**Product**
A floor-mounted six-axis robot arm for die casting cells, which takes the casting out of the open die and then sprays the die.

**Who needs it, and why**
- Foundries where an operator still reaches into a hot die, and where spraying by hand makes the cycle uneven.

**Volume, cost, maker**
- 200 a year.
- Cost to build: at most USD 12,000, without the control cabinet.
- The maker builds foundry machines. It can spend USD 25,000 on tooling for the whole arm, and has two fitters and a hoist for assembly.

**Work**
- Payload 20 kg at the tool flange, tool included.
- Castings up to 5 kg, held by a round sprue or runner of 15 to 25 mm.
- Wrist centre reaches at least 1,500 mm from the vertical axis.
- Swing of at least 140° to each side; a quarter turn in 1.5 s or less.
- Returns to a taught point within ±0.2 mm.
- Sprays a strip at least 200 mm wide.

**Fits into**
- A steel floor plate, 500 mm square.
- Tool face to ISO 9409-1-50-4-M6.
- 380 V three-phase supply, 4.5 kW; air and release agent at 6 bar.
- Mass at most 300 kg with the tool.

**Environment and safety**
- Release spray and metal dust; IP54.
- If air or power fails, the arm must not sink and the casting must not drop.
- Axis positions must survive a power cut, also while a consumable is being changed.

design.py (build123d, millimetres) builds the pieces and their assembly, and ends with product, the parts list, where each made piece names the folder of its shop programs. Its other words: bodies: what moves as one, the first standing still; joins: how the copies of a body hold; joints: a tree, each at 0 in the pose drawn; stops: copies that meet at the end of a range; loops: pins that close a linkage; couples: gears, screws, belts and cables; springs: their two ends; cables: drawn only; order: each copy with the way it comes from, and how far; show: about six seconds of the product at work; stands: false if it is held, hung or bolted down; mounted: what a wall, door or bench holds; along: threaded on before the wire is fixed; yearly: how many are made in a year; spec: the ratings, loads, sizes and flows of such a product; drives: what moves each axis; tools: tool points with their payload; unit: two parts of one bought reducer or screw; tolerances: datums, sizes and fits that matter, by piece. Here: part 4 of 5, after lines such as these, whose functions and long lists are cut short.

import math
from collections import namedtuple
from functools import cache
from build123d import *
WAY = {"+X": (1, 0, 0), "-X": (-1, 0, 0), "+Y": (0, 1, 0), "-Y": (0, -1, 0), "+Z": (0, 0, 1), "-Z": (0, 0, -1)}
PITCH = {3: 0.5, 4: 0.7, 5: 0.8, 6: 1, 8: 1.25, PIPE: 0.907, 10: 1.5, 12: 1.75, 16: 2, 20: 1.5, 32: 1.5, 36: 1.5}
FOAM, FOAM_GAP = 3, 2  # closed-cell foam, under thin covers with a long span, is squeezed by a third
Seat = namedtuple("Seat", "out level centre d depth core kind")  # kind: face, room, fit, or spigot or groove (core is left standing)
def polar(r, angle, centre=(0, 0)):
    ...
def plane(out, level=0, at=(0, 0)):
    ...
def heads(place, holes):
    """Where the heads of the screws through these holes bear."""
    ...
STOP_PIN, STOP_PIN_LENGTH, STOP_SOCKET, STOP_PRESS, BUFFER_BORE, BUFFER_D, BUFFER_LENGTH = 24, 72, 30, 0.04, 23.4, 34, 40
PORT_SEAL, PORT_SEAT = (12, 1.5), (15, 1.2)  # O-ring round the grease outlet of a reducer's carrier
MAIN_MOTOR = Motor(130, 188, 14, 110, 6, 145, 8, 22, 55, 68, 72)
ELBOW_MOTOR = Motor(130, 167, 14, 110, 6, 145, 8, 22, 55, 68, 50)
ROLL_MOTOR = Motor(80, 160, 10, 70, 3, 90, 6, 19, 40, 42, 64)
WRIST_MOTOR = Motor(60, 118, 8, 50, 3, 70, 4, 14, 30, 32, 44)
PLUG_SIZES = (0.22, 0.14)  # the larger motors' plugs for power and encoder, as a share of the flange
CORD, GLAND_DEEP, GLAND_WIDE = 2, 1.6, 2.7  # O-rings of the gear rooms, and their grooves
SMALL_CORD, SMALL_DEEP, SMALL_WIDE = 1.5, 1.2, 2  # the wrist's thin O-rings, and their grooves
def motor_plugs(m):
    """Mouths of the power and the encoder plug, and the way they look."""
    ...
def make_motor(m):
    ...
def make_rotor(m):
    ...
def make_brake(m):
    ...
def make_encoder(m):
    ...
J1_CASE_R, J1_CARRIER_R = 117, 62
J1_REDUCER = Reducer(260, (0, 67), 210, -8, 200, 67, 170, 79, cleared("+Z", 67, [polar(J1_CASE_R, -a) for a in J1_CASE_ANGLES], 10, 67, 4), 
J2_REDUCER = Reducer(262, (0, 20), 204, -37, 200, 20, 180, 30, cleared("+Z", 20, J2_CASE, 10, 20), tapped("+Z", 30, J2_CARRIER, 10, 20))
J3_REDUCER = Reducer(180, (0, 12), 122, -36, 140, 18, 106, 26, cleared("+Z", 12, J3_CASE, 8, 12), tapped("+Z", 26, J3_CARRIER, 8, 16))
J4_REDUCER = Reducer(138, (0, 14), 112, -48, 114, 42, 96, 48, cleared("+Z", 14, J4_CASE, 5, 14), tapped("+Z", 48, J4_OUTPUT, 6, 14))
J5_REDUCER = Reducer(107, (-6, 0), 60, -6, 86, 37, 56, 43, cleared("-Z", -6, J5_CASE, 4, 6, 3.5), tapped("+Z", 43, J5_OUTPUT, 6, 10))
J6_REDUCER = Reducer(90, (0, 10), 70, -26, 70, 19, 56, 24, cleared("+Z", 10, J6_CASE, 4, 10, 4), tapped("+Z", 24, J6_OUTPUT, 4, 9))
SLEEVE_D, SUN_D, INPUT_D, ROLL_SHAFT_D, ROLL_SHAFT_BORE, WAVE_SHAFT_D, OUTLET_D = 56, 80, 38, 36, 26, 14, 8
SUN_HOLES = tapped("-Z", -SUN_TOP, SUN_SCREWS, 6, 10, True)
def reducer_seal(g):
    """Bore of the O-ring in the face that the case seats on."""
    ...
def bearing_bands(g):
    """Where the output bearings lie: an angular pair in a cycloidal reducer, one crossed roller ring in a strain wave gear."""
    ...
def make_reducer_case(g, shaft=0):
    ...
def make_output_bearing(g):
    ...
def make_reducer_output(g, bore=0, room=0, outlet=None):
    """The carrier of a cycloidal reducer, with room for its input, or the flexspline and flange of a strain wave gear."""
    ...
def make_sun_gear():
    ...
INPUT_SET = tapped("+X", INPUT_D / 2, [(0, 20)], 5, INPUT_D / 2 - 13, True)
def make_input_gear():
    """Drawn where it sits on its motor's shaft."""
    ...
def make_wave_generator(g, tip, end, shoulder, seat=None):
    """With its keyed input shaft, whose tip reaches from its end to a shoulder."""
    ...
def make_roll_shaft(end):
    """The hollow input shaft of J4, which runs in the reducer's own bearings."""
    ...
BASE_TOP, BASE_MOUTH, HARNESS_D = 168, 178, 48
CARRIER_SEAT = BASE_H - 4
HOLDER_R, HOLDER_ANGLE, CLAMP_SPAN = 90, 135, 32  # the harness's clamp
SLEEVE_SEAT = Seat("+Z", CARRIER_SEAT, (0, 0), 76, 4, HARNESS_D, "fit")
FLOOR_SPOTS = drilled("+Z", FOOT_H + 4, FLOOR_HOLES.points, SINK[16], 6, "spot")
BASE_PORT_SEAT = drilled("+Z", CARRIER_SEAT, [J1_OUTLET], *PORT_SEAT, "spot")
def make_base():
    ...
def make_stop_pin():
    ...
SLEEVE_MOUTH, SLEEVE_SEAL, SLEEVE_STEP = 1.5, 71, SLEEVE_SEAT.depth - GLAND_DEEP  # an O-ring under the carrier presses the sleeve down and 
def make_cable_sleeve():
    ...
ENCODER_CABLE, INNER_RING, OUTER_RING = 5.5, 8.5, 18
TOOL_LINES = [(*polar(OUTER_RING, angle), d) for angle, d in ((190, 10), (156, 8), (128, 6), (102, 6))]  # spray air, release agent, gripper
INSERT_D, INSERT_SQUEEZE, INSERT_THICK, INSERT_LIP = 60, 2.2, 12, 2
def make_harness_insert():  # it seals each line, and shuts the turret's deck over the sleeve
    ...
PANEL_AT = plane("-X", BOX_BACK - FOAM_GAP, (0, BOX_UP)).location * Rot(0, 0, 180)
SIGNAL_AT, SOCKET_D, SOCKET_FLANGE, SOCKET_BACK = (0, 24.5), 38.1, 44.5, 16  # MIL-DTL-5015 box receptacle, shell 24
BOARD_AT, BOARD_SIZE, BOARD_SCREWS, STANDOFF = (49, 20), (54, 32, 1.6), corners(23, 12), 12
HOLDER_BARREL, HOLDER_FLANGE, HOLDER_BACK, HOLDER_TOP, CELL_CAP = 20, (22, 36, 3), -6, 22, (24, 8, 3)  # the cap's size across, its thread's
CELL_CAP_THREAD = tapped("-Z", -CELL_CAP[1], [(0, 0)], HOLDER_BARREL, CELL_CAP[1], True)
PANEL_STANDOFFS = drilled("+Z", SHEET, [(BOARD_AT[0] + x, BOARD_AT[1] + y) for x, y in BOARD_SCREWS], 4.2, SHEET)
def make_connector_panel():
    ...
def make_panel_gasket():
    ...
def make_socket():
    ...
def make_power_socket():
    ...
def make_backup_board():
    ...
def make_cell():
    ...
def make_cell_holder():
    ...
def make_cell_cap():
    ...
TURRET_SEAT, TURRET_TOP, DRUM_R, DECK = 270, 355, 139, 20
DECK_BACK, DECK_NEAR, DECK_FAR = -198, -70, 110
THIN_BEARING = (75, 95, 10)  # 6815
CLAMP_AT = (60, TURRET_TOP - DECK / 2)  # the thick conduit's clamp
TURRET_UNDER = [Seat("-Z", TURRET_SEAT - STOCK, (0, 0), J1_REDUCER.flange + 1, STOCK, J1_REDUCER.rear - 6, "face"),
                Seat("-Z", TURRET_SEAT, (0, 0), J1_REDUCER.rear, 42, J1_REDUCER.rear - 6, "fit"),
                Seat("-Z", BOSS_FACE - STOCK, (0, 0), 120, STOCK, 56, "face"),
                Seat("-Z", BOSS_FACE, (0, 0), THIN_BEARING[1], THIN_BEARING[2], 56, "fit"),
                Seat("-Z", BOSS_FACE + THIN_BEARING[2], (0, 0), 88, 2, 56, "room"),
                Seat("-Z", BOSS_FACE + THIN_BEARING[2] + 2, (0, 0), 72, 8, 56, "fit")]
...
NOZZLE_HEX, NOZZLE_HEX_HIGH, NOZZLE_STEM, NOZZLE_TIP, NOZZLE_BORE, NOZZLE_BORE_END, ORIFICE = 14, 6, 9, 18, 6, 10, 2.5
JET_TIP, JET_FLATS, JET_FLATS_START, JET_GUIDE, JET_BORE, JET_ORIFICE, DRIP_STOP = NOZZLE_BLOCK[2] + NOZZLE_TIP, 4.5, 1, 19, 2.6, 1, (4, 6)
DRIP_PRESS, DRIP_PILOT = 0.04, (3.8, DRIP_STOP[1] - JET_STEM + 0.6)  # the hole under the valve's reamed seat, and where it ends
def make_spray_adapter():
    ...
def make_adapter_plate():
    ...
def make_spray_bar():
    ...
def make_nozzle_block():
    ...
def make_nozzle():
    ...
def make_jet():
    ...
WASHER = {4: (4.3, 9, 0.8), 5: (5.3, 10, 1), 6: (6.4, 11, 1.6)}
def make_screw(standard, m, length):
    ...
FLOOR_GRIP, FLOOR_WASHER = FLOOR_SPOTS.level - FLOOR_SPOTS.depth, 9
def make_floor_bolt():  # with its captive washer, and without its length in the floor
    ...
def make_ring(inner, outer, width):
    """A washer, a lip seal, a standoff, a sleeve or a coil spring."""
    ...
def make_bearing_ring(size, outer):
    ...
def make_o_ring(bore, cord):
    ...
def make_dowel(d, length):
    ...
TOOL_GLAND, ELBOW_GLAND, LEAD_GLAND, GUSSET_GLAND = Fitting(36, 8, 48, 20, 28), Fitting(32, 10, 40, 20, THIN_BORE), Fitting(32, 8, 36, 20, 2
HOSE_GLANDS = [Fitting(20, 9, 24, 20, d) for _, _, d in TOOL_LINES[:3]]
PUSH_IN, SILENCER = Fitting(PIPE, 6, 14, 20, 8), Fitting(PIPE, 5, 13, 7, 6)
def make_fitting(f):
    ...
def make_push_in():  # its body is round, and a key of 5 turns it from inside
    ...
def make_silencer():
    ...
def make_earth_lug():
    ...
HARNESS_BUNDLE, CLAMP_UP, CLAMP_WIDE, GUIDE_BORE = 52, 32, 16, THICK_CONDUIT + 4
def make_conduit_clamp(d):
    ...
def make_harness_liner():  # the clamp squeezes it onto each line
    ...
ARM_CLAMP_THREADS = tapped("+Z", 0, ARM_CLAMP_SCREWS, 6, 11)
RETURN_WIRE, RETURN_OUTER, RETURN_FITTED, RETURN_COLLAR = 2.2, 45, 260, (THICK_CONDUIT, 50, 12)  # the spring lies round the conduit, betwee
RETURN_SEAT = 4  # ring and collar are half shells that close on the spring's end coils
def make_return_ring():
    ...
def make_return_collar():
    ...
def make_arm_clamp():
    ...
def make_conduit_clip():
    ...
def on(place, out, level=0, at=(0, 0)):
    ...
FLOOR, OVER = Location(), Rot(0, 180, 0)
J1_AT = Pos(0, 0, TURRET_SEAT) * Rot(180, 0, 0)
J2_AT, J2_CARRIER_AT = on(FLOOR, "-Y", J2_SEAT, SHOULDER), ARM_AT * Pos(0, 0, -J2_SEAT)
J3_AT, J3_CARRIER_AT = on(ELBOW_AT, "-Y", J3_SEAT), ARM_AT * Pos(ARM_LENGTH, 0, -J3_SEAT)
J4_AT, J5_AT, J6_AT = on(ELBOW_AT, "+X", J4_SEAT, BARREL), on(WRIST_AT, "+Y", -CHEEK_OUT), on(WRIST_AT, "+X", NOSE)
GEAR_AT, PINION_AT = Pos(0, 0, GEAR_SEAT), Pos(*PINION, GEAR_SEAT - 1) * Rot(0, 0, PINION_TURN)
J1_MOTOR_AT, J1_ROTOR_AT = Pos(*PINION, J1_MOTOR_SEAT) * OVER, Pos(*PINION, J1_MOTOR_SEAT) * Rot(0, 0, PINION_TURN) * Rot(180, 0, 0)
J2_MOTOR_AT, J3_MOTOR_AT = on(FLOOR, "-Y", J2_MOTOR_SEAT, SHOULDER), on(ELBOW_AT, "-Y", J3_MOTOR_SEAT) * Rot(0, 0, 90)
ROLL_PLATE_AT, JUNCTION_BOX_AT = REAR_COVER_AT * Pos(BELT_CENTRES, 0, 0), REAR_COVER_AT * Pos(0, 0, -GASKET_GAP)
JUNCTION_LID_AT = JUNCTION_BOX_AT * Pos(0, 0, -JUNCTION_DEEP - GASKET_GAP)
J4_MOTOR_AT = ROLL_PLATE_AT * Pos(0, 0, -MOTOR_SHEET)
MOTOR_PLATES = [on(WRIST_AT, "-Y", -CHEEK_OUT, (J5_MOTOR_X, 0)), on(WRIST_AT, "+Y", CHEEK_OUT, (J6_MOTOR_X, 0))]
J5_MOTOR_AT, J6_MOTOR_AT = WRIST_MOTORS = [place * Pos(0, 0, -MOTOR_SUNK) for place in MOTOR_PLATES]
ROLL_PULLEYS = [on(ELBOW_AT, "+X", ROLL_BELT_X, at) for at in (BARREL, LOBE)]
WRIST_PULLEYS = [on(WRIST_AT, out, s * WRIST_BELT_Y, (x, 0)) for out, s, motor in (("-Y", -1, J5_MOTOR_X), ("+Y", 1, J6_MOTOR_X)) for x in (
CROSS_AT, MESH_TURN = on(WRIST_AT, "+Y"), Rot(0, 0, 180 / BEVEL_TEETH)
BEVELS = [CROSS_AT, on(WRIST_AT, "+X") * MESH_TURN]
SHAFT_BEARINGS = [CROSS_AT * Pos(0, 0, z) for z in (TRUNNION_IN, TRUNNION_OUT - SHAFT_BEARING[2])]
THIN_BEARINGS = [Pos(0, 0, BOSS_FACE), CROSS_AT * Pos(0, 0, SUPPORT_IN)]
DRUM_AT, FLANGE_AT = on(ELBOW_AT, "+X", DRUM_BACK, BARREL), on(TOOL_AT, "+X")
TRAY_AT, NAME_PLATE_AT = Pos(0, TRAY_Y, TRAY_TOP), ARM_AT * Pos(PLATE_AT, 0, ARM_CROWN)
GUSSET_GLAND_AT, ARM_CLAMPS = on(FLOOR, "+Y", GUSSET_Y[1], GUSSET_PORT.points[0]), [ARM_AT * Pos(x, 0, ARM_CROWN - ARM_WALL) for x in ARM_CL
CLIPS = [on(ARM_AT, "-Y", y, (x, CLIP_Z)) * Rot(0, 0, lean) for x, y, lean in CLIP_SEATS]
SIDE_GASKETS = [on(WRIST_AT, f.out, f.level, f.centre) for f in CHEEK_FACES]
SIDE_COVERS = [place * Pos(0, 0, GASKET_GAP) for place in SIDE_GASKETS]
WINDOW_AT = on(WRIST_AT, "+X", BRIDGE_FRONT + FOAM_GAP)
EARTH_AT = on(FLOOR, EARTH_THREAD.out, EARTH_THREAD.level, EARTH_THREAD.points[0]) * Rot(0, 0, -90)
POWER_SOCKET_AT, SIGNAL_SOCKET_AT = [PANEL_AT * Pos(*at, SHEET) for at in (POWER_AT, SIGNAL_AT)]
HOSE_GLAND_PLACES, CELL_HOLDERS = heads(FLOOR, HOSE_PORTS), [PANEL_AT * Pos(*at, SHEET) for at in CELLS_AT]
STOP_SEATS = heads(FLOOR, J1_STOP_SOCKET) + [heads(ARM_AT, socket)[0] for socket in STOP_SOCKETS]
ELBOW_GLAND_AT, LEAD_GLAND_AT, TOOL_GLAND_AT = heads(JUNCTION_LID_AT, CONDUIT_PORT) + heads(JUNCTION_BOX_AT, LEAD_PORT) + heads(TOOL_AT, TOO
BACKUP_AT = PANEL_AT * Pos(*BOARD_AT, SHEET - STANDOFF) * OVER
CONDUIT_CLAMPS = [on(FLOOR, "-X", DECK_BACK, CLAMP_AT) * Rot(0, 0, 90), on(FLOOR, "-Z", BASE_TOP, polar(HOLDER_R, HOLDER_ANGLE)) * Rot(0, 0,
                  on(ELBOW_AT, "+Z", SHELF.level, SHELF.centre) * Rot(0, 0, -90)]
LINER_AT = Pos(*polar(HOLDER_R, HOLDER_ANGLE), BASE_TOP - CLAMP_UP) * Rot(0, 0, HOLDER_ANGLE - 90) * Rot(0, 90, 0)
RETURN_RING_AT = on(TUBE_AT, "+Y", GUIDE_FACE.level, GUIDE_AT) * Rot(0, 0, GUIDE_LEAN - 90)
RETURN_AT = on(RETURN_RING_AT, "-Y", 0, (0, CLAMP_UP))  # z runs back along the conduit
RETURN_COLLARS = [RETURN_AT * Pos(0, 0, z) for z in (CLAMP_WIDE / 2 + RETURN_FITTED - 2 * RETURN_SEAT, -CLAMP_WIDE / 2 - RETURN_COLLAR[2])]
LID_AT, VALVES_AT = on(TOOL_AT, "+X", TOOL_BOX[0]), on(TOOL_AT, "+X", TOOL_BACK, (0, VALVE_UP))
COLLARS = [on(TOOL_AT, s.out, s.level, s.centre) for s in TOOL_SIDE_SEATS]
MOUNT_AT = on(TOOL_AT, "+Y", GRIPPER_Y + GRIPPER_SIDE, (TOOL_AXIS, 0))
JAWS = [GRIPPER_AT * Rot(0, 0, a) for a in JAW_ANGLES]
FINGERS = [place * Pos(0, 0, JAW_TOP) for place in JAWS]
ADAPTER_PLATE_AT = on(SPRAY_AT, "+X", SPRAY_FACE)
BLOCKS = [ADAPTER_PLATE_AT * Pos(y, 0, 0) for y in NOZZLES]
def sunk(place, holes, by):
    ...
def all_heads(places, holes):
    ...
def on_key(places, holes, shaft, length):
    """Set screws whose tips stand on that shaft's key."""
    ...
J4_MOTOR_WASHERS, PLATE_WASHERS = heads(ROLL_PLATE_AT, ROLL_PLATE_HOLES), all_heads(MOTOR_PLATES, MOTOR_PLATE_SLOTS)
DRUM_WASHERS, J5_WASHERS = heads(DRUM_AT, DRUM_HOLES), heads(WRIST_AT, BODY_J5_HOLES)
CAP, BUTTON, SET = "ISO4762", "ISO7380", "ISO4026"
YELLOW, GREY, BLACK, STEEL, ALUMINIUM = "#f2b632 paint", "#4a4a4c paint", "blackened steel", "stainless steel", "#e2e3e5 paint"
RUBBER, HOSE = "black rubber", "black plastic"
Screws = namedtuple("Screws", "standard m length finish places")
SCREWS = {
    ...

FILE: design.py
    "Wrist plug": Screws(SET, 8, 8, STEEL, [p for port in BODY_GREASE for p in sunk(WRIST_AT, port, 0.5)]),
    "Trunnion screw": Screws(CAP, 4, 20, BLACK, heads(CROSS_AT, TRUNNION_HOLES)),
    "Bevel set screw": Screws(SET, 4, 5, BLACK, on_key(BEVELS, BEVEL_SET, BEVEL_BORE, 5)),
    "J6 case screw": Screws(CAP, 4, 16, BLACK, heads(J6_AT, J6_REDUCER.case_holes)),
    "Flange screw": Screws(CAP, 4, 16, BLACK, heads(FLANGE_AT, FLANGE_HOLES)),
    "Tool screw": Screws(CAP, 6, 16, BLACK, heads(TOOL_AT, TOOL_BOX_HOLES)),
    "Valve screw": Screws(CAP, 4, 16, STEEL, heads(VALVES_AT, VALVE_HOLES)),
    "Lid screw": Screws(BUTTON, 4, 10, STEEL, heads(LID_AT, LID_HOLES)),
    "Tube flange screw": Screws(CAP, 4, 12, BLACK, all_heads(COLLARS, COLLAR_HOLES)),
    "Gripper screw": Screws(CAP, 5, 16, STEEL, heads(MOUNT_AT, MOUNT_HOLES)),
    "Finger screw": Screws(CAP, 4, 16, BLACK, all_heads(FINGERS, FINGER_HOLES)),
    "Adapter set screw": Screws(SET, 6, 8, STEEL, [place * Pos(0, 0, -deep) for place, deep in zip(heads(SPRAY_AT, ADAPTER_SETS), (0, TOOL_TUBE_WALL - 0.5))]),
    "Adapter plate screw": Screws(BUTTON, 3, 8, STEEL, heads(ADAPTER_PLATE_AT, ADAPTER_PLATE_HOLES)),
    "Draw screw": Screws(CAP, 4, 35, STEEL, heads(SPRAY_AT, DRAW_HOLE)),
    "Gallery plug": Screws(SET, 8, 8, STEEL, heads(SPRAY_AT, BAR_PLUGS)),
    "Nozzle block screw": Screws(CAP, 3, 14, STEEL, all_heads(BLOCKS, BLOCK_HOLES)),
}


def screwed(name):
    row = SCREWS[name]
    return [place * make_screw(row.standard, row.m, row.length) for place in row.places]


def bearings(place, g):
    return [place * Pos(0, 0, z) * make_output_bearing(g) for z, _ in bearing_bands(g)]


if __name__ == "__main__":
    assembly = Compound(children=[
        FLOOR * make_base(),  # Base-1
        *[place * make_floor_bolt() for place in sunk(FLOOR, FLOOR_SPOTS, FLOOR_SPOTS.depth)],  # Floor bolt
        *[place * Pos(0, 0, -STOP_SOCKET) * make_stop_pin() for place in STOP_SEATS],  # Stop pin
        *[place * make_ring(BUFFER_BORE, BUFFER_D, BUFFER_LENGTH) for place in STOP_SEATS],  # Stop buffer
        *[place * make_o_ring(*PORT_SEAL) for frame, seat in zip((FLOOR, ARM_AT, ARM_AT), (BASE_PORT_SEAT, *ARM_PORT_SEATS)) for place in sunk(frame, seat, seat.depth / 2)],  # Port O-ring
        Pos(0, 0, CARRIER_SEAT - SLEEVE_SEAT.depth) * make_cable_sleeve(),  # Cable sleeve-1
        Pos(0, 0, CARRIER_SEAT - GLAND_DEEP / 2) * make_o_ring(SLEEVE_SEAL, CORD),  # Sleeve O-ring-1
        Pos(0, 0, TURRET_TOP) * make_harness_insert(),  # Harness insert-1
        PANEL_AT * Pos(0, 0, -FOAM_GAP) * make_panel_gasket(),  # Panel gasket-1
        PANEL_AT * make_connector_panel(),  # Connector panel-1
        *screwed("Panel screw"),  # Panel screw
        POWER_SOCKET_AT * make_power_socket(),  # Power socket-1
        *screwed("Power socket screw"),  # Power socket screw
        SIGNAL_SOCKET_AT * make_socket(),  # Signal socket-1
        *screwed("Socket screw"),  # Socket screw
        HOSE_GLAND_PLACES[0] * make_fitting(HOSE_GLANDS[0]),  # Spray air gland-1
        HOSE_GLAND_PLACES[1] * make_fitting(HOSE_GLANDS[1]),  # Agent gland-1
        HOSE_GLAND_PLACES[2] * make_fitting(HOSE_GLANDS[2]),  # Gripper air gland-1
        EARTH_AT * make_earth_lug(),  # Earth lug-1
        *screwed("Earth screw"),  # Earth screw
        *[place * OVER * make_ring(3, 4.2, STANDOFF) for place in heads(PANEL_AT, PANEL_STANDOFFS)],  # Standoff
        BACKUP_AT * make_backup_board(),  # Backup board-1
        *screwed("Board screw"),  # Board screw
        *[place * make_cell_holder() for place in CELL_HOLDERS],  # Cell holder
        *screwed("Cell holder screw"),  # Cell holder screw
        *[place * Pos(0, 0, HOLDER_TOP) * make_cell() for place in CELL_HOLDERS],  # Backup cell
        *[place * Pos(0, 0, HOLDER_TOP) * make_cell_cap() for place in CELL_HOLDERS],  # Cell cap

        J1_AT * make_reducer_case(J1_REDUCER),  # J1 reducer case-1
        J1_AT * make_reducer_output(J1_REDUCER, SLEEVE_D + 0.2, SUN_D, (0, -J1_CARRIER_R)),  # J1 reducer carrier-1
        *bearings(J1_AT, J1_REDUCER),  # J1 main bearing
        J1_AT * make_sun_gear(),  # J1 reducer sun gear-1
        J1_AT * Pos(0, 0, GLAND_DEEP / 2) * make_o_ring(reducer_seal(J1_REDUCER), CORD),  # J1 O-ring-1
        *screwed("J1 carrier screw"),  # J1 carrier screw
        *screwed("J1 case screw"),  # J1 case screw
        GEAR_AT * make_centre_gear(),  # Centre gear-1
        *screwed("Centre gear screw"),  # Centre gear screw
        *[place * make_bearing_ring(THIN_BEARING, False) for place in THIN_BEARINGS],  # Thin bearing inner ring
        *[place * make_bearing_ring(THIN_BEARING, True) for place in THIN_BEARINGS],  # Thin bearing outer ring
        Pos(0, 0, TURRET_UNDER[-1].level) * make_ring(SLEEVE_D, TURRET_UNDER[-1].d, TURRET_UNDER[-1].depth),  # Sleeve seal-1
        FLOOR * make_turret(),  # Turret-1
        PINION_AT * make_pinion(),  # J1 pinion-1
        *screwed("Pinion set screw"),  # Pinion set screw
        *[place * make_motor(MAIN_MOTOR) for place in (J1_MOTOR_AT, J2_MOTOR_AT)],  # Main motor
        *[place * make_rotor(MAIN_MOTOR) for place in (J1_ROTOR_AT, J2_MOTOR_AT)],  # Main rotor
        *[place * make_brake(MAIN_MOTOR) for place in (J1_MOTOR_AT, J2_MOTOR_AT)],  # Main brake
        *[place * make_encoder(MAIN_MOTOR) for place in (J1_MOTOR_AT, J2_MOTOR_AT)],  # Main encoder
        *[place * Pos(0, 0, GLAND_DEEP / 2) * make_o_ring(MAIN_MOTOR.spigot, CORD) for place in (J1_MOTOR_AT, J2_MOTOR_AT, J3_MOTOR_AT)],  # Motor O-ring
        *screwed("Motor screw"),  # Motor screw
        *screwed("Grease plug"),  # Grease plug
        GUSSET_GLAND_AT * make_fitting(GUSSET_GLAND),  # Gusset gland-1
        TRAY_AT * make_hose_tray(),  # Hose tray-1
        *screwed("Tray screw, thread lock"),  # Tray screw, thread lock
        CONDUIT_CLAMPS[0] * make_conduit_clamp(THICK_CONDUIT),  # Conduit clamp-1
        CONDUIT_CLAMPS[2] * make_conduit_clamp(GUIDE_BORE),  # Conduit guide-1
        RETURN_RING_AT * make_return_ring(),  # Return ring-1
        RETURN_AT * Pos(0, 0, CLAMP_WIDE / 2 - RETURN_SEAT) * make_ring(RETURN_OUTER - 2 * RETURN_WIRE, RETURN_OUTER, RETURN_FITTED),  # Return spring-1
        *[at * make_return_collar() for at in RETURN_COLLARS],  # Return collar
        *screwed("Return unit screw"),  # Return unit screw
        CONDUIT_CLAMPS[1] * make_conduit_clamp(HARNESS_BUNDLE),  # Harness clamp-1
        LINER_AT * make_harness_liner(),  # Harness liner-1
        *screwed("Conduit clamp screw"),  # Conduit clamp screw

        J2_AT * make_reducer_case(J2_REDUCER),  # J2 reducer case-1
        J2_CARRIER_AT * make_reducer_output(J2_REDUCER, 0, INPUT_D, (0, 0)),  # J2 reducer carrier-1
        *bearings(J2_AT, J2_REDUCER),  # J2 main bearing
        J2_MOTOR_AT * make_input_gear(),  # J2 input gear-1
        J2_AT * Pos(0, 0, GLAND_DEEP / 2) * make_o_ring(reducer_seal(J2_REDUCER), CORD),  # J2 O-ring-1
        *screwed("J2 case screw"),  # J2 case screw
        *screwed("Input set screw"),  # Input set screw
        ARM_AT * make_lower_arm(),  # Lower arm-1
        *screwed("J2 carrier screw"),  # J2 carrier screw
        NAME_PLATE_AT * make_name_plate(),  # Name plate-1
        *screwed("Name plate screw, thread lock"),  # Name plate screw, thread lock
        *screwed("Blanking screw"),  # Blanking screw
        *[place * make_arm_clamp() for place in ARM_CLAMPS],  # Arm clamp
        *screwed("Arm clamp screw"),  # Arm clamp screw
        *[place * make_conduit_clip() for place in CLIPS],  # Conduit clip
        *screwed("Clip screw, thread lock"),  # Clip screw, thread lock

        J3_AT * make_reducer_case(J3_REDUCER),  # J3 reducer case-1
        J3_CARRIER_AT * make_reducer_output(J3_REDUCER, 0, INPUT_D, (0, 0)),  # J3 reducer carrier-1
        *bearings(J3_AT, J3_REDUCER),  # J3 main bearing
        J3_MOTOR_AT * make_input_gear(),  # J3 input gear-1
        J3_AT * Pos(0, 0, GLAND_DEEP / 2) * make_o_ring(reducer_seal(J3_REDUCER), CORD),  # J3 O-ring-1
        *screwed("J3 case screw"),  # J3 case screw
        *screwed("J3 carrier screw"),  # J3 carrier screw
        ELBOW_AT * make_elbow_housing(),  # Elbow housing-1
        *screwed("Barrel plug"),  # Barrel plug
        J3_MOTOR_AT * make_motor(ELBOW_MOTOR),  # J3 motor-1
        J3_MOTOR_AT * make_rotor(ELBOW_MOTOR),  # J3 rotor-1
        J3_MOTOR_AT * make_brake(ELBOW_MOTOR),  # J3 brake-1
        J3_MOTOR_AT * make_encoder(ELBOW_MOTOR),  # J3 encoder-1

        REAR_COVER_AT * make_rear_cover(),  # Rear cover-1
        REAR_COVER_AT * Pos(0, 0, COVER_THICK) * make_cover_gasket(),  # Cover gasket-1
        *screwed("Rear cover screw"),  # Rear cover screw
        JUNCTION_BOX_AT * make_junction_gasket(),  # Junction gasket-1
        JUNCTION_BOX_AT * make_junction_box(),  # Junction box-1
        *screwed("Junction box screw"),  # Junction box screw
        JUNCTION_LID_AT * make_junction_lid_gasket(),  # Junction lid gasket-1
        JUNCTION_LID_AT * make_junction_lid(),  # Junction lid-1
        *screwed("Junction lid screw"),  # Junction lid screw
        ELBOW_GLAND_AT * make_fitting(ELBOW_GLAND),  # Elbow gland-1
        LEAD_GLAND_AT * make_fitting(LEAD_GLAND),  # Lead gland-1
        ROLL_PLATE_AT * Pos(0, 0, GLAND_DEEP / 2) * make_o_ring(PLATE_SEAL, CORD),  # J4 plate O-ring-1
        ROLL_PLATE_AT * make_roll_plate(),  # J4 motor plate-1
        *screwed("J4 plate screw, thread lock"),  # J4 plate screw, thread lock
        J4_MOTOR_AT * make_motor(ROLL_MOTOR),  # J4 motor-1
        J4_MOTOR_AT * make_rotor(ROLL_MOTOR),  # J4 rotor-1
        J4_MOTOR_AT * make_brake(ROLL_MOTOR),  # J4 brake-1
        J4_MOTOR_AT * make_encoder(ROLL_MOTOR),  # J4 encoder-1
        *[place * make_ring(*WASHER[5]) for place in J4_MOTOR_WASHERS],  # J4 motor washer
        *screwed("J4 motor screw"),  # J4 motor screw
        ROLL_PULLEYS[0] * make_pulley(ROLL_PULLEY),  # J4 pulley-1
        ROLL_PULLEYS[1] * make_pulley(ROLL_MOTOR_PULLEY),  # J4 motor pulley-1
        ROLL_PULLEYS[0] * make_belt(ROLL_PULLEY, BELT_CENTRES),  # J4 belt-1
        *screwed("Pulley set screw"),  # Pulley set screw
        J4_AT * make_reducer_case(J4_REDUCER, ROLL_SHAFT_D),  # J4 reducer case-1
        J4_AT * make_reducer_output(J4_REDUCER, ROLL_SHAFT_BORE, ROLL_SHAFT_D),  # J4 reducer carrier-1
        *bearings(J4_AT, J4_REDUCER),  # J4 main bearing
        J4_AT * make_roll_shaft(ROLL_BELT_X - J4_SEAT),  # J4 input shaft-1
        *screwed("J4 case screw"),  # J4 case screw
        on(ELBOW_AT, "+X", BARREL_FRONT, BARREL) * make_roll_seal(),  # J4 seal-1
        DRUM_AT * make_roll_drum(),  # Roll drum-1
        DRUM_AT * Pos(0, 0, DRUM_FLOOR - CABLE_TUBE_LENGTH) * make_cable_tube(),  # Cable tube-1
        *[place * make_ring(*WASHER[6]) for place in DRUM_WASHERS + J5_WASHERS],  # Hard washer
        *screwed("Drum screw"),  # Drum screw
        TUBE_AT * make_forearm_tube(),  # Forearm tube-1
        *screwed("Forearm screw"),  # Forearm screw

        *[place * make_dowel(6, 12) for place in sunk(TUBE_AT, TUBE_DOWEL, TUBE_DOWEL.depth)],  # Housing dowel
        on(WRIST_AT, "+X", HOUSING_JOINT + GLAND_DEEP / 2) * make_o_ring(TUBE_SPIGOT, CORD),  # Housing O-ring-1
        WRIST_AT * make_wrist_housing(),  # Wrist housing-1
        *screwed("Housing screw"),  # Housing screw
        *[place * make_motor(WRIST_MOTOR) for place in WRIST_MOTORS],  # Wrist motor
        *[place * make_rotor(WRIST_MOTOR) for place in WRIST_MOTORS],  # Wrist rotor
        *[place * make_brake(WRIST_MOTOR) for place in WRIST_MOTORS],  # Wrist brake
        *[place * make_encoder(WRIST_MOTOR) for place in WRIST_MOTORS],  # Wrist encoder
        *[place * make_motor_plate() for place in MOTOR_PLATES],  # Motor plate
        *screwed("Wrist motor screw"),  # Wrist motor screw
        *[place * make_ring(*WASHER[4]) for place in PLATE_WASHERS],  # Motor plate washer
        *screwed("Motor plate screw, thread lock"),  # Motor plate screw, thread lock
        *[place * make_pulley(WRIST_PULLEY) for place in WRIST_PULLEYS[::2]],  # Wrist pulley
        *[place * make_pulley(PLAIN_PULLEY) for place in WRIST_PULLEYS[1::2]],  # Plain pulley
        WRIST_PULLEYS[0] * make_belt(WRIST_PULLEY, -J5_MOTOR_X),  # J5 belt-1
        WRIST_PULLEYS[2] * make_belt(WRIST_PULLEY, -J6_MOTOR_X),  # J6 belt-1
        WINDOW_AT * Pos(0, 0, -FOAM_GAP) * make_window_gasket(),  # Window gasket-1

        WINDOW_AT * make_window_cover(),  # Window cover-1
        *screwed("Window screw"),  # Window screw
        *[place * make_side_gasket() for place in SIDE_GASKETS],  # Side gasket
        *[place * make_side_cover() for place in SIDE_COVERS],  # Side cover
        *screwed("Side cover screw"),  # Side cover screw
        J5_AT * make_reducer_case(J5_REDUCER, WAVE_SHAFT_D),  # J5 circular spline-1
        J5_AT * make_reducer_output(J5_REDUCER),  # J5 flexspline-1
        *bearings(J5_AT, J5_REDUCER),  # J5 crossed roller bearing
        J5_AT * make_wave_generator(J5_REDUCER, WAVE_SHAFT_D, CHEEK_OUT - SHAFT_OUT, J5_REDUCER.rear_z),  # J5 wave generator-1
        J5_AT * Pos(0, 0, SMALL_DEEP / 2) * make_o_ring(J5_REDUCER.front, SMALL_CORD),  # J5 case O-ring-1
        *screwed("J5 case screw, thread lock"),  # J5 case screw, thread lock
        CROSS_AT * Pos(0, 0, SUPPORT_SHOULDER) * make_ring(SUPPORT_SEAL[0], SUPPORT_SEAT.d, SUPPORT_SEAL[2]),  # J5 seal-1

        WRIST_AT * make_wrist_body(),  # Wrist body-1
        *screwed("J5 output screw"),  # J5 output screw
        *screwed("Wrist plug"),  # Wrist plug
        CROSS_AT * Pos(0, 0, J5_OUTPUT_Y + SMALL_DEEP / 2) * make_o_ring(OUTPUT_SEAL, SMALL_CORD),  # J5 O-ring-1
        CROSS_AT * Pos(0, 0, sum(TRUNNION_GROOVE[1:]) / 2) * make_o_ring(TRUNNION_SEAL, SMALL_CORD),  # Trunnion O-ring-1
        CROSS_AT * Pos(0, 0, LIP_SEAT.level + LIP_SEAT.depth - LIP_SEAL[2]) * make_ring(*LIP_SEAL),  # Cross shaft seal-1
        J6_AT * Pos(0, 0, J6_REDUCER.rear_z - GLAND_DEEP / 2) * make_o_ring(NOSE_SEAL, CORD),  # J6 O-ring-1
        CROSS_AT * make_trunnion(),  # Trunnion-1
        *screwed("Trunnion screw"),  # Trunnion screw
        CROSS_AT * make_cross_shaft(),  # Cross shaft-1
        *[place * make_key(*CROSS_KEYS[0]) for place in BEVELS],  # Gear key
        CROSS_AT * make_key(*CROSS_KEYS[1]),  # Pulley key-1
        SHAFT_BEARINGS[1] * Pos(0, 0, -WAVE_WASHER[2]) * make_ring(*WAVE_WASHER),  # Wave washer-1
        *[place * make_bearing_ring(SHAFT_BEARING, False) for place in SHAFT_BEARINGS],  # Shaft bearing inner ring
        *[place * make_bearing_ring(SHAFT_BEARING, True) for place in SHAFT_BEARINGS],  # Shaft bearing outer ring
        CROSS_AT * Pos(0, 0, BEVEL_BACK) * make_ring(*BEVEL_SHIM),  # Bevel shim-1
        BEVELS[1] * Pos(0, 0, BEVEL_BACK) * make_ring(*INPUT_SHIM),  # Input shim-1
        *[place * make_mitre_gear() for place in BEVELS],  # Mitre gear
        *screwed("Bevel set screw"),  # Bevel set screw
        J6_AT * make_reducer_case(J6_REDUCER, WAVE_SHAFT_D),  # J6 circular spline-1
        J6_AT * make_reducer_output(J6_REDUCER),  # J6 flexspline-1
        *bearings(J6_AT, J6_REDUCER),  # J6 crossed roller bearing
        J6_AT * MESH_TURN * make_wave_generator(J6_REDUCER, BEVEL_BORE, SHAFT_IN - NOSE, BEVEL_BACK + INPUT_SHIM[2] - NOSE, (CROSS_KEYS[0][1] - NOSE, CROSS_KEYS[0][2])),  # J6 wave generator-1
        *screwed("J6 case screw"),  # J6 case screw
        FLANGE_AT * make_tool_flange(),  # Tool flange-1
        *screwed("Flange screw"),  # Flange screw

        *[place * make_dowel(6, 12) for place in sunk(FLANGE_AT, FLANGE_DOWEL, FLANGE_DOWEL.depth)],  # Tool dowel
        TOOL_AT * make_tool_box(),  # Tool box-1
        *screwed("Tool screw"),  # Tool screw
        VALVES_AT * make_valve_block(),  # Valve block-1
        *screwed("Valve screw"),  # Valve screw
        *[place * make_o_ring(EXHAUST_SEAL, SMALL_CORD) for place in sunk(TOOL_AT, EXHAUST_SEAT, SMALL_DEEP / 2)],  # Exhaust O-ring
        *[place * make_silencer() for place in heads(TOOL_AT, VENT_THREADS)],  # Silencer
        TOOL_GLAND_AT * make_fitting(TOOL_GLAND),  # Tool gland-1
        LID_AT * Pos(0, 0, -FOAM_GAP) * make_lid_gasket(),  # Lid gasket-1
        LID_AT * make_tool_lid(),  # Tool lid-1
        *screwed("Lid screw"),  # Lid screw
        *[place * make_tube_flange() for place in COLLARS],  # Tube flange
        *screwed("Tube flange screw"),  # Tube flange screw
        COLLARS[0] * Pos(0, 0, COLLAR_THICK - SOCKET_DEEP) * make_tool_tube(GRIPPER_TUBE_LENGTH),  # Gripper tube-1
        MOUNT_AT * make_gripper_mount(),  # Gripper mount-1
        GRIPPER_AT * make_gripper(),  # Gripper body-1
        GRIPPER_AT * make_piston(),  # Gripper piston-1
        GRIPPER_AT * Pos(0, 0, PISTON_Z[1]) * make_ring(SPRING_OUTER - 2 * SPRING_WIRE, SPRING_OUTER, SPRING_FITTED),  # Gripper spring-1
        GRIPPER_AT * Pos(SWITCH_AT) * make_jaw_switch(),  # Jaw switch-1
        *[place * make_jaw() for place in JAWS],  # Gripper jaw
        *screwed("Gripper screw"),  # Gripper screw
        *[place * make_finger() for place in FINGERS],  # Finger
        *screwed("Finger screw"),  # Finger screw
        COLLARS[1] * Pos(0, 0, COLLAR_THICK - SOCKET_DEEP) * make_tool_tube(SPRAY_TUBE_LENGTH, True),  # Spray tube-1
        SPRAY_AT * make_spray_adapter(),  # Spray adapter-1
        *[place * make_push_in() for place in heads(SPRAY_AT, ADAPTER_PORTS)],  # Push-in fitting
        *screwed("Adapter set screw"),  # Adapter set screw
        *[place * make_o_ring(7.5, 1.5) for place in sunk(SPRAY_AT, ADAPTER_SEALS, 0.6)],  # Gallery O-ring
        SPRAY_AT * make_spray_bar(),  # Spray bar-1
        *screwed("Draw screw"),  # Draw screw
        *screwed("Gallery plug"),  # Gallery plug
        ADAPTER_PLATE_AT * make_adapter_plate(),  # Adapter plate-1
        *screwed("Adapter plate screw"),  # Adapter plate screw
        *[place * make_jet() for place in BLOCKS],  # Jet
        *[place * Pos(0, 0, -JET_STEM) * make_ring(1.5, DRIP_STOP[0] + DRIP_PRESS, DRIP_STOP[1]) for place in BLOCKS],  # Drip stop
        *[place * make_nozzle_block() for place in BLOCKS],  # Nozzle block
        *[place * Pos(0, 0, 0.6) * make_o_ring(17, 1.5) for place in BLOCKS],  # Nozzle O-ring
        *screwed("Nozzle block screw"),  # Nozzle block screw
        *[place * Pos(0, 0, NOZZLE_BLOCK[2]) * make_nozzle() for place in BLOCKS],  # Nozzle
    ])


# ---------------------------------------------------------------- the product
def each(*names):
    """All copies of these screws."""
    return [f"{name}-{k + 1}" for name in names for k in range(len(SCREWS[name].places))]


def copies(name, first, last):
    return [f"{name}-{k}" for k in range(first, last + 1)]


def one(*names):
    return [f"{name}-1" for name in names]


def point(place, at=(0, 0, 0)):
    return [round(v, 3) for v in (place * Pos(*at)).position]


def way(place, along=(0, 0, 1)):
    return [round(b - a, 6) for a, b in zip(place.position, (place * Pos(*along)).position)]


def threads(*patterns):
    return [{"male": False, "d": h.m, "pitch": PITCH[h.m], "from": point(p), "to": point(p, (0, 0, -h.depth))} for h in patterns for p in heads(FLOOR, h)]


def stud(m, length, top=0):
    return [{"male": True, "d": m, "pitch": PITCH[m], "from": [0, 0, top], "to": [0, 0, top - length]}]


def made(name, material, finish, **more):
    return {name: {"folder": name.lower().replace(" ", "_"), "material": material, "finish": finish, **more}}


def bought(name, what, finish, material, grams, *holes, **more):
    return {name: {"bought": what, "finish": finish, "material": material, "grams": grams, **({"threads": threads(*holes)} if holes else {}), **more}}


def servo(name, what, grams):
    parts = zip(("motor", "rotor", "brake", "encoder"), (GREY, STEEL, BLACK, "green plastic"), ("aluminium", "steel", "steel", "aluminium"), grams)
    return {k: v for part, finish, material, g in parts for k, v in bought(f"{name} {part}", what, finish, material, g).items()}


def strain_wave(axis, what, g, grams):
    return {**bought(f"{axis} circular spline", what, BLACK, "steel", grams[0]), **bought(f"{axis} flexspline", what, STEEL, "steel", grams[1], g.output_holes),
            **bought(f"{axis} crossed roller bearing", what, STEEL, "steel", grams[2]), **bought(f"{axis} wave generator", what, STEEL, "steel", grams[3])}


def cycloidal(axis, what, g, grams):
    return {**bought(f"{axis} reducer case", what, YELLOW, "steel", grams[0]), **bought(f"{axis} reducer carrier", what, STEEL, "steel", grams[1], g.output_holes),
            **bought(f"{axis} main bearing", what, STEEL, "steel", grams[2])}


def ball_bearing(name, what, grams):
    return {**bought(f"{name} inner ring", what, STEEL, "steel", 0.35 * grams), **bought(f"{name} outer ring", what, STEEL, "steel", 0.65 * grams)}


def o_ring(name, bore, cord):
    return {name: {"bought": f"ORING {bore}x{cord}", "material": "rubber FKM", "finish": "black rubber"}}


def motor_parts(name, k=1):
    return [f"{name} {part}-{k}" for part in ("motor", "brake", "encoder")]


def close_fits(face, *fits):
    """The face that a piece seats on, and its round fits: a seat or a point on the skin, its band, and its tolerance of position to the first."""
    def skin(s):
        return point(plane(s.out, s.level, s.centre).location, (0, (s.core if s.kind == "spigot" else s.d) / 2, -s.depth / 2)) if isinstance(s, Seat) else list(s)

    return {"general": "ISO 2768-mK", "datums": [list(face), skin(fits[0][0])], "features": [dict(zip(("at", "size", "position"), (skin(at), *rest))) for at, *rest in fits]}


def hinge(name, parent, child, place, limits=None, axis=None):
    return {"name": name, "type": "hinge", "on": parent, "moves": child, "at": point(place), "axis": axis or way(place), **({"range": list(limits)} if limits else {})}


def put(names, direction=None, travel=60, **more):
    names = [names] if isinstance(names, str) else list(names)
    return {"put": names, **({"from": list(WAY.get(direction, direction) if isinstance(direction, str) else direction), "travel": travel} if direction else {}), **more}


def drive_in(name, first=1, last=None):
    """Screws go in along their own axes."""
    row = SCREWS[name]
    return put(copies(name, first, last or len(row.places)), way(row.places[first - 1]), row.length + 40)


def group(name, *steps):
    return {"group": name, "steps": list(steps)}


def through(body, *points):
    return [[body, list(p)] for p in points]


def headed(body, *stops):
    """Points, each with the way that the cable heads there."""
    return [[body, list(p), Vector(w).normalized()] for p, w in stops]


def quarter(start, end):
    """Two stops at right angles, and a third on the arc between them."""
    (body, a, u), (_, b, v) = start[0], end[0]
    span, u, v = Vector(b) - Vector(a), Vector(u), Vector(v)
    return [*start, [body, list(Vector(a) + span / 2 + (u * span.dot(u) - v * span.dot(v)) * (math.sqrt(0.5) - 0.5))], *end]


def run(d, finish, *legs):
    """A cable through (body, point) pairs; at each point it heads from the one before to the one after, unless a way is given."""
    stops = [s for leg in legs for s in leg]
    ways = [s[2] if len(s) > 2 else (Vector(stops[min(k + 1, len(stops) - 1)][1]) - Vector(stops[max(k - 1, 0)][1])).normalized() for k, s in enumerate(stops)]
    return {"d": d, "finish": finish, "through": [[s[0], [round(v, 1) for v in s[1]], [round(v, 3) for v in w]] for s, w in zip(stops, ways)]}


def leave(body, place, at=(0, 0, 0), along=(0, 0, 1)):
    return [[body, point(place, at), way(place, along)]]


def enter(body, place, at=(0, 0, 0), along=(0, 0, 1)):
    """Ends a cable on a plug or port that looks that way."""
    return [[body, point(place, at), [-v for v in way(place, along)]]]


def plug(body, place, m, k):
    return enter(body, place, *motor_plugs(m)[k])


def angled_plug(body, place, m, k, turn=0):
    """The cable leaves the plug's side, so many degrees round it."""
    (x, y, z), _ = motor_plugs(m)[k]
    across, along = polar(1, turn)
    r = PLUG_SIZES[k] * m.size / 2
    return enter(body, place, (x + r * across, y - 0.055 * m.size, z + r * along), (across, 0, along))


# The ways of the harness, as place, heading and fall of its middle. A loop behind the panel lets that come 0.1 m out; from the clamp to the deck 0.9 m lie free and take the twist of J1
SERVICE_LOOP = [(-114, -58, 132, 3, 0), (-85, -47, 132, 38, 0), (-65, -12, 132, 83, 0), (-74, 36, 135, 94, 0)]
SLACK = [(*polar(HOLDER_R, HOLDER_ANGLE), BASE_TOP - CLAMP_UP, HOLDER_ANGLE - 90, 0), (0, 90, 124, 0, 9), (109, 0, 95, -90, 12), (0, -125, 58, 180, 10), (-87, -95, 46, 136, 2), (-107, -38, 45, 76, 0),
         (-58, 0, 45, 0, 0), (-17, 0, 62, 0, -45), (0, 0, 103, 0, -90), (0, 0, BASE_TOP, 0, -90)]
OVER_DECK = [(-28, 47, 415, 117, -25), (-90, 125, 415, 139, 12), (-175, 148, 376, 196, 22), (-220, 112, 352, 242, 14), (DECK_BACK - CLAMP_UP, *CLAMP_AT, -90, 0)]
ARM_PINS = [(POWER_SOCKET_AT, *at) for at in ((6, 8), (18, 3), (6, 0), (-6, 11))] + [(SIGNAL_SOCKET_AT, *at) for at in ((-4, -13), (-6, -1), (12, 7), (8, 3))]
IN_CONDUIT = [(-6, 3), (3, 6), (7.5, -1), (1, -6)]  # where the tool's lines lie in the thick conduit
PACKED = 0.86  # the arm's lines lie so much closer in the thin conduit than in the insert


def bundled(body, stations, down, left):
    """A line that lies so far from the middle of its bundle."""
    return [stop for *at, heading, fall in stations for stop in leave(body, Pos(*at) * Rot(0, 0, heading) * Rot(0, fall, 0), (0, left, -down), (1, 0, 0))]


def on_deck(line):
    return [["turret", [*line[:2], TURRET_TOP + INSERT_LIP], (0, 0, 1)]]


def from_socket(line, socket, x, y):
    """From its contacts through the service loop, round the base and up into the sleeve of J1."""
    return leave("base", socket, (x, y, -SOCKET_BACK), (0, 0, -1)) + bundled("base", SERVICE_LOOP + SLACK, *line[:2])


def from_gland(k, *points):
    """A hose comes in through its gland, unbroken, and joins the harness at the clamp."""
    place, gland = HOSE_GLAND_PLACES[k], HOSE_GLANDS[k]
    return [*enter("base", place, (0, 0, gland.height)), *enter("base", place, (0, 0, -gland.stem)), *through("base", *points), *bundled("base", SLACK, *TOOL_LINES[k][:2])]


def from_conduit(angle=None):
    """Where one of the arm's lines leaves the thin conduit, in the junction box: in its middle, or so many degrees round it."""
    y, z = (0, 0) if angle is None else polar(PACKED * INNER_RING, angle)
    return leave("elbow", ELBOW_GLAND_AT, (y, -z, -ELBOW_GLAND.stem), (0, 0, -1))


def branch(d, angle, at, points, end):
    """From the conduit down through the lead gland, to the J3 or the J4 motor."""
    return run(d, RUBBER, quarter(from_conduit(angle), leave("elbow", LEAD_GLAND_AT, (*at, -LEAD_GLAND.stem - 6))), leave("elbow", LEAD_GLAND_AT, (*at, LEAD_GLAND.height)), through("elbow", *points), end)


def forearm_run(d, angle, in_tube, points, end):
    """From the conduit straight on through the hollow J4, to a wrist motor; 0.7 m take the twist of J4."""
    tube = [leave(body, DRUM_AT, (*polar(4.3, in_tube), z)) for body, z in (("elbow", DRUM_FLOOR - CABLE_TUBE_LENGTH), ("forearm", DRUM_FLOOR))]
    return run(d, RUBBER, from_conduit(angle), *tube, through("forearm", *[point(WRIST_AT, p) for p in points]), end)


def on_tool(*points):
    return through("tool", *[point(TOOL_AT, p) for p in points])


J1_GEARBOX = "hollow cycloidal reducer, RV-100C class, 36:1, 980 N m, with its angular main bearings"
J2_GEARBOX = "cycloidal reducer, RV-125N class, 161:1, 1225 N m, with its angular main bearings"
J3_GEARBOX = "cycloidal reducer, RV-42N class, 105:1, 412 N m, with its angular main bearings"
J4_GEARBOX = "sealed hollow cycloidal reducer, size 140, 87:1, 200 N m, with its keyed input shaft and its angular main bearings for 1160 N m"
GRIPPER = "three-jaw pneumatic gripper cylinder, bore 50, 8 mm a jaw, 6 bar, closed by a spring of 700 N (wire 5, 5 active coils, ground ends, free length 83), push-in ports for 4 mm hose"
CELL_HOLDER = "panel-mount holder for one 1/2 AA cell, with screw cap, spring contact, flange seal, lead and plug, IP65"
RETURN_UNIT = "return unit for 36 mm conduit: split gliding ring, two split clamp collars and a spring whose end coils they grip (wire 2.2, 18 active coils, free length 380, 20 N as fitted, 55 N at the end of its stroke of 210)"
HOSE_GLAND_NAMES = ("Spray air gland", "Agent gland", "Gripper air gland")
IRON, CAST_AL, BAR_AL, SHEET_AL, GEAR_STEEL, NBR = "ductile iron", "aluminium A356", "aluminium 6061-T6", "aluminium 5052-H32", "case-hardening steel 16MnCr5", "rubber NBR"
J3_MOTOR_PARTS, J4_MOTOR_PARTS = motor_parts("J3"), motor_parts("J4")

product = {
    "name": "Six-axis die casting robot arm, 20 kg, with gripper and spray bar",
    "yearly": 200,
    "pieces": {
        **made("Base", IRON, GREY), **made("Cable sleeve", "steel C45", BLACK), **made("Connector panel", "mild steel S235", GREY), **made("Panel gasket", "foam", "black rubber"),
        **made("Stop pin", "alloy steel 42CrMo4", BLACK), **made("Cover gasket", NBR, "black rubber"), **made("Junction box", BAR_AL, GREY), **made("Junction gasket", NBR, "black rubber"),
        **made("Junction lid", BAR_AL, GREY), **made("Junction lid gasket", NBR, "black rubber"), **made("Backup board", "FR4", "green plastic"),
        **made("Turret", IRON, YELLOW), **made("Centre gear", GEAR_STEEL, "steel"), **made("J1 pinion", GEAR_STEEL, "steel"), **made("Hose tray", "mild steel S235", GREY),
        **made("Lower arm", IRON, YELLOW), **made("Name plate", SHEET_AL, ALUMINIUM), **made("Elbow housing", CAST_AL, YELLOW), **made("Rear cover", BAR_AL, YELLOW),
        **made("J4 motor plate", "mild steel S235", BLACK), **made("Roll drum", BAR_AL, YELLOW), **made("Cable tube", BAR_AL, "aluminium"), **made("Forearm tube", CAST_AL, YELLOW),
        **made("Wrist housing", CAST_AL, YELLOW), **made("Side cover", CAST_AL, YELLOW), **made("Side gasket", NBR, "black rubber"), **made("Window cover", SHEET_AL, YELLOW),
        **made("Window gasket", "foam", "black rubber"), **made("Motor plate", BAR_AL, "aluminium"), **made("Wrist body", CAST_AL, YELLOW), **made("Trunnion", "alloy steel 42CrMo4", BLACK),
        **made("Cross shaft", "alloy steel 42CrMo4", "steel"), **made("Tool flange", "steel C45", BLACK), **made("Tool box", BAR_AL, ALUMINIUM), **made("Tool lid", SHEET_AL, ALUMINIUM),
        **made("Lid gasket", "foam", "black rubber"), **made("Tube flange", BAR_AL, ALUMINIUM), **made("Gripper tube", BAR_AL, ALUMINIUM), **made("Spray tube", BAR_AL, ALUMINIUM), **made("Gripper mount", BAR_AL, ALUMINIUM),
        **made("Finger", "alloy steel 42CrMo4", BLACK), **made("Spray adapter", BAR_AL, ALUMINIUM), **made("Adapter plate", SHEET_AL, ALUMINIUM), **made("Spray bar", "aluminium 6063-T6", ALUMINIUM),
        **made("Nozzle block", BAR_AL, "#5cc4e4 paint", threads=threads(BLOCK_THREAD)), **made("Nozzle", "brass C360", "brass", threads=stud(BLOCK_THREAD.m, NOZZLE_STEM)),
        **made("Jet", "brass C360", "brass"),

        **servo("Main", "AC servo motor 3 kW, 9.5 N m, 3000 rpm, 130 flange, shaft seal, with brake 16 N m and 17-bit absolute encoder", (8200, 3100, 1300, 200)),
        **servo("J3", "AC servo motor 1.5 kW, 4.8 N m, 3000 rpm, 130 flange, shaft seal, with brake 12 N m and 17-bit absolute encoder", (6000, 2300, 1300, 200)),
        **servo("J4", "AC servo motor 750 W, 2.4 N m, 3000 rpm, 5000 at most, 80 flange, with brake 3.2 N m and 17-bit absolute encoder", (2300, 900, 260, 100)),
        **servo("Wrist", "AC servo motor 400 W, 1.27 N m, 3000 rpm, 5000 at most, 60 flange, with brake 1.5 N m, 17-bit absolute encoder and angled plugs (power: 630 V, 14 A)", (1100, 380, 110, 70)),
        **cycloidal("J1", J1_GEARBOX, J1_REDUCER, (11000, 8900, 370)), **bought("J1 reducer sun gear", J1_GEARBOX, STEEL, "steel", 1400, SUN_HOLES),
        **cycloidal("J2", J2_GEARBOX, J2_REDUCER, (6300, 9900, 390)), **bought("J2 input gear", J2_GEARBOX, STEEL, "steel", 530, INPUT_SET),
        **cycloidal("J3", J3_GEARBOX, J3_REDUCER, (2600, 3300, 240)), **bought("J3 input gear", J3_GEARBOX, STEEL, "steel", 530, INPUT_SET),
        **bought("J4 reducer case", J4_GEARBOX, BLACK, "steel", 2500), **bought("J4 reducer carrier", J4_GEARBOX, STEEL, "steel", 3700, J4_REDUCER.output_holes),
        **bought("J4 main bearing", J4_GEARBOX, STEEL, "steel", 210), **bought("J4 input shaft", J4_GEARBOX, STEEL, "steel", 400),
        **strain_wave("J5", "strain wave reducer with keyed input shaft, size 25, 80:1, with crossed roller bearing", J5_REDUCER, (1000, 400, 110, 200)),
        **strain_wave("J6", "strain wave reducer with keyed input shaft, size 20, 50:1, with crossed roller bearing", J6_REDUCER, (560, 330, 110, 150)),
        **ball_bearing("Thin bearing", "sealed ball bearing 6815-2RS C3, 75 x 95 x 10", 150), **ball_bearing("Shaft bearing", "sealed ball bearing 6002-2RS, 15 x 32 x 9", 30),
        **bought("J4 pulley", "timing pulley HTD 5M, 36 teeth, 15 wide, with flanges, bore 36 with keyway", "aluminium", "aluminium", 65, pulley_set(ROLL_PULLEY)),
        **bought("J4 motor pulley", "timing pulley HTD 5M, 36 teeth, 15 wide, no flanges, bore 19 with keyway", "aluminium", "aluminium", 95, pulley_set(ROLL_MOTOR_PULLEY)),
        **bought("Wrist pulley", "timing pulley HTD 5M, 24 teeth, 9 wide, with flanges, bore 14 with keyway", "aluminium", "aluminium", 30, pulley_set(WRIST_PULLEY)),
        **bought("Plain pulley", "timing pulley HTD 5M, 24 teeth, 9 wide, no flanges, bore 14 with keyway", "aluminium", "aluminium", 26, pulley_set(PLAIN_PULLEY)),
        **bought("J4 belt", "timing belt HTD 320-5M-15", "black rubber", "rubber CR", 18), **bought("J5 belt", "timing belt HTD 390-5M-9", "black rubber", "rubber CR", 13),
        **bought("J6 belt", "timing belt HTD 515-5M-9", "black rubber", "rubber CR", 18),
        **bought("Mitre gear", "stock mitre gear, module 1.5, 20 teeth, bore 10 with keyway, case-hardened", BLACK, "hardened steel", 60, BEVEL_SET),
        **bought("Gear key", "parallel key DIN 6885 A 3 x 3 x 14", "steel", "steel", 1), **bought("Pulley key", "parallel key DIN 6885 A 5 x 5 x 10", "steel", "steel", 2),
        **bought("Wave washer", "wave spring washer for a 32 mm bearing seat, free height 2.5, 60 N at 1 mm", BLACK, "spring steel", 1), **bought("Hard washer", "washer ISO 7092 6, 300 HV", BLACK, "hardened steel", 0.8),
        **bought("Input shim", "pack of shim rings 10 x 16, 2 thick, in steps of 0.1", "steel", "steel", 2),
        **bought("Bevel shim", "pack of shim rings 15 x 20, 2 thick, in steps of 0.1", "steel", "steel", 2), **bought("Cross shaft seal", "radial shaft seal 19 x 27 x 6, FKM", "black rubber", "rubber FKM", 4),
        **bought("Sleeve seal", "radial shaft seal 56 x 72 x 8, FKM", "black rubber", "rubber FKM", 25), **bought("J4 seal", "axial face seal 140 x 153, FKM", "black rubber", "rubber FKM", 30),
        **bought("J5 seal", "radial shaft seal 80 x 95 x 5, FKM, with a stainless spring, packed with grease", "black rubber", "rubber FKM", 18), **o_ring("J5 case O-ring", J5_REDUCER.front, SMALL_CORD),
        **o_ring("J1 O-ring", reducer_seal(J1_REDUCER), CORD), **o_ring("J2 O-ring", reducer_seal(J2_REDUCER), CORD), **o_ring("J3 O-ring", reducer_seal(J3_REDUCER), CORD),
        **o_ring("Motor O-ring", MAIN_MOTOR.spigot, CORD), **o_ring("Sleeve O-ring", SLEEVE_SEAL, CORD), **o_ring("Gallery O-ring", 7.5, 1.5), **o_ring("Nozzle O-ring", 17, 1.5),
        **o_ring("Port O-ring", *PORT_SEAL), **o_ring("J4 plate O-ring", PLATE_SEAL, CORD), **o_ring("Housing O-ring", TUBE_SPIGOT, CORD),
        **o_ring("J5 O-ring", OUTPUT_SEAL, SMALL_CORD), **o_ring("Trunnion O-ring", TRUNNION_SEAL, SMALL_CORD), **o_ring("J6 O-ring", NOSE_SEAL, CORD), **o_ring("Exhaust O-ring", EXHAUST_SEAL, SMALL_CORD),
        **bought("Stop buffer", "polyurethane bush 23.4 x 34 x 40, 90 Shore A", "#e8b43a plastic", "TPU", 22),
        **bought("Power socket", "heavy-duty rectangular socket, size 16 B, IP65, keyed, with four modules: 2 x 6 poles 40 A and 2 x 12 poles 16 A, 500 V, and earth frame", "aluminium", "aluminium", 380),
        **bought("Signal socket", "circular flange socket, shell 24, 61 poles, 7.5 A, keyed, for encoders, valves and the jaw switch", "aluminium", "aluminium", 70),
        **bought("Backup cell", "lithium cell ER14250, 3.6 V 1.2 Ah", "purple plastic", "steel", 9), **bought("Cell cap", CELL_HOLDER, "black plastic", "PA6", 3, CELL_CAP_THREAD),
        **bought("Cell holder", CELL_HOLDER, "black plastic", "PA6", 9, threads=stud(HOLDER_BARREL, CELL_CAP[1] + 2, HOLDER_TOP)),
        **{k: v for name, g in zip(HOSE_GLAND_NAMES, HOSE_GLANDS)
           for k, v in bought(name, f"cable gland M20 x 1.5, IP68, with a sealing insert for {g.bore} mm", "black plastic", "PA6", 10, threads=stud(g.thread, g.stem)).items()},
        **bought("Harness insert", "split cable entry plate for a 60 hole, with sealing inserts for 16 lines, IP65", "black rubber", NBR, 45), **bought("Earth lug", "toothed ring terminal M6, for 2.5 mm2", "tin", "copper", 2),
        **bought("Push-in fitting", "push-in fitting G 1/8 for 8 mm hose, round body 14, hexagon socket 5", "nickel", "brass", 12, threads=stud(PUSH_IN.thread, PUSH_IN.stem)),
        **bought("Silencer", "flat sintered silencer G 1/8", "brass", "brass", 6, threads=stud(SILENCER.thread, SILENCER.stem)),
        **bought("Gusset gland", "conduit gland M32 x 1.5 that grips and seals a 26 mm conduit inside its thread", "black plastic", "PA6", 14, threads=stud(GUSSET_GLAND.thread, GUSSET_GLAND.stem)),
        **bought("Elbow gland", "swivelling conduit gland M32 x 1.5 for 26 mm conduit, with strain relief for its cables", "black plastic", "PA6", 30, threads=stud(ELBOW_GLAND.thread, ELBOW_GLAND.stem)),
        **bought("Lead gland", "cable gland M32 x 1.5 with a sealing insert for four cables of 5.5 to 7.5", "black plastic", "PA6", 25, threads=stud(LEAD_GLAND.thread, LEAD_GLAND.stem)),
        **bought("Tool gland", "conduit gland M36 x 1.5", "black plastic", "PA6", 40, threads=stud(TOOL_GLAND.thread, TOOL_GLAND.stem)),
        **bought("Conduit clamp", "conduit holder for 36 mm conduit", "black plastic", "PA6", 22), **bought("Conduit guide", "gliding ring for 36 mm conduit", "black plastic", "PA6", 24),
        **bought("Return ring", RETURN_UNIT, "black plastic", "PA6", 24), **bought("Return spring", RETURN_UNIT, BLACK, "spring steel", 80), **bought("Return collar", RETURN_UNIT, "black plastic", "PA6", 9),
        **bought("Conduit clip", "rubber-lined P-clip for 36 mm, 16 wide, for M6", BLACK, "steel", 20),
        **bought("Arm clamp", "hinged conduit clamp for 26 mm, with two M6 inserts", "black plastic", "PA6", 18, ARM_CLAMP_THREADS),
        **bought("Harness clamp", "hinged cable clamp, 52 mm", "black plastic", "PA6", 28), **bought("Harness liner", "cable star for a 52 mm clamp: slit rubber insert with a bore for each of 16 lines", "black rubber", NBR, 33),
        **bought("Valve block", "manifold with three inlets, a common exhaust in its underside, and four solenoid valves 24 V 2 W, 6 bar: grip (with a pilot check valve that holds it), release, agent, spray air (900 l/min)", "dark grey plastic", "aluminium", 290),
        **bought("Drip stop", "press-in check valve 4 x 6, stainless, opens at 1 bar", STEEL, "stainless steel 316", 0.4),
        **bought("Jaw switch", "magnetic switch 24 V with two points, jaws open and jaws shut on nothing, with clamp screw and lead", "black plastic", "PA6", 3), **bought("Gripper spring", GRIPPER, STEEL, "spring steel", 132),
        **bought("Gripper body", GRIPPER, ALUMINIUM, "aluminium", 840, GRIPPER_THREADS), **bought("Gripper piston", GRIPPER, STEEL, "steel", 140), **bought("Gripper jaw", GRIPPER, BLACK, "steel", 70, JAW_THREADS),
        **bought("Floor bolt", "anchor screw M16 with socket head and captive washer, class 12.9", BLACK, "steel", 100, threads=stud(16, FLOOR_GRIP)),
        "Standoff": {"bought": f"STANDOFF M3x{STANDOFF}"},
        "Housing dowel": {"bought": "ISO2338 6x12"}, "Tool dowel": {"bought": "ISO2338 6x12"},
        "J4 motor washer": {"bought": "ISO7089 M5"}, "Motor plate washer": {"bought": "ISO7089 M4"},

        **{name: {"bought": f"{row.standard} M{row.m}x{row.length}", "finish": row.finish} for name, row in SCREWS.items()},
    },
    "bodies": {
        "base": one("Base"),
        "turret": [*one("Turret", "J1 reducer case", "J1 O-ring", "Harness insert", "Thin bearing outer ring", "Sleeve seal", "Hose tray", "Conduit clamp", "J2 reducer case", "J2 O-ring"),
                   *copies("J1 main bearing", 1, 2), *copies("J2 main bearing", 1, 2), *motor_parts("Main", 1), *motor_parts("Main", 2), *copies("Motor O-ring", 1, 2), *copies("Motor screw", 1, 8),
                   "Gusset gland-1", *copies("Grease plug", 1, 2), *copies("Conduit clamp screw", 1, 2), *each("J1 case screw", "J2 case screw", "Tray screw, thread lock")],
        "J1 gear": [*one("Centre gear", "J1 reducer sun gear", "Thin bearing inner ring"), *each("Centre gear screw")],
        "J1 rotor": one("Main rotor", "J1 pinion", "Pinion set screw"),
        "lower arm": [*one("Lower arm", "J2 reducer carrier", "J3 reducer carrier", "Name plate"), *copies("Arm clamp", 1, 2), *copies("Conduit clip", 1, 2), *[c for name in ("Stop pin", "Stop buffer", "Port O-ring") for c in copies(name, 2, 3)],
                      *copies("Grease plug", 5, 6), *each("J2 carrier screw", "J3 carrier screw", "Name plate screw, thread lock", "Blanking screw", "Arm clamp screw", "Clip screw, thread lock")],
        "J2 rotor": ["Main rotor-2", *one("J2 input gear", "Input set screw")],
        "elbow": [*one("Elbow housing", "J3 reducer case", "J3 O-ring", "Rear cover", "Cover gasket", "Junction box", "Junction gasket", "Elbow gland", "Lead gland", "J4 plate O-ring", "J4 motor plate", "J4 belt", "J4 reducer case", "J4 seal"),
                  *one("Junction lid", "Junction lid gasket", "Conduit guide"), *copies("Conduit clamp screw", 5, 6),
                  *J3_MOTOR_PARTS, *J4_MOTOR_PARTS, *copies("J3 main bearing", 1, 2), *copies("J4 main bearing", 1, 2), "Motor O-ring-3", *copies("Motor screw", 9, 12), "Grease plug-3",
                  *copies("J4 motor washer", 1, 4), *each("J3 case screw", "Barrel plug", "Rear cover screw", "Junction box screw", "Junction lid screw", "J4 motor screw", "J4 plate screw, thread lock", "J4 case screw")],
        "J3 rotor": [*one("J3 rotor", "J3 input gear"), "Input set screw-2"],
        "J4 input": one("J4 input shaft", "J4 pulley", "Pulley set screw"),
        "J4 rotor": [*one("J4 rotor", "J4 motor pulley"), "Pulley set screw-2"],
        "forearm": [*one("Forearm tube", "J4 reducer carrier", "Roll drum", "Cable tube", "Housing dowel", "Housing O-ring", "Wrist housing", "J5 belt", "J6 belt", "Window gasket", "Window cover", "J5 circular spline", "J5 crossed roller bearing"),
                    "Thin bearing outer ring-2", *one("J5 seal", "J5 case O-ring", "Return ring", "Return spring"), *copies("Return collar", 1, 2), *each("Return unit screw"), *motor_parts("Wrist", 1), *motor_parts("Wrist", 2), *copies("Motor plate", 1, 2), *copies("Motor plate washer", 1, 8),
                    *copies("Side gasket", 1, 2), *copies("Side cover", 1, 2), *copies("Hard washer", 1, 8),
                    *each("Drum screw", "Forearm screw", "Housing screw", "Wrist motor screw", "Motor plate screw, thread lock", "Window screw", "Side cover screw", "J5 case screw, thread lock")],
        "J5 input": ["J5 wave generator-1", "Plain pulley-1", "Pulley set screw-4"],
        "J5 rotor": ["Wrist rotor-1", "Wrist pulley-1", "Pulley set screw-3"],
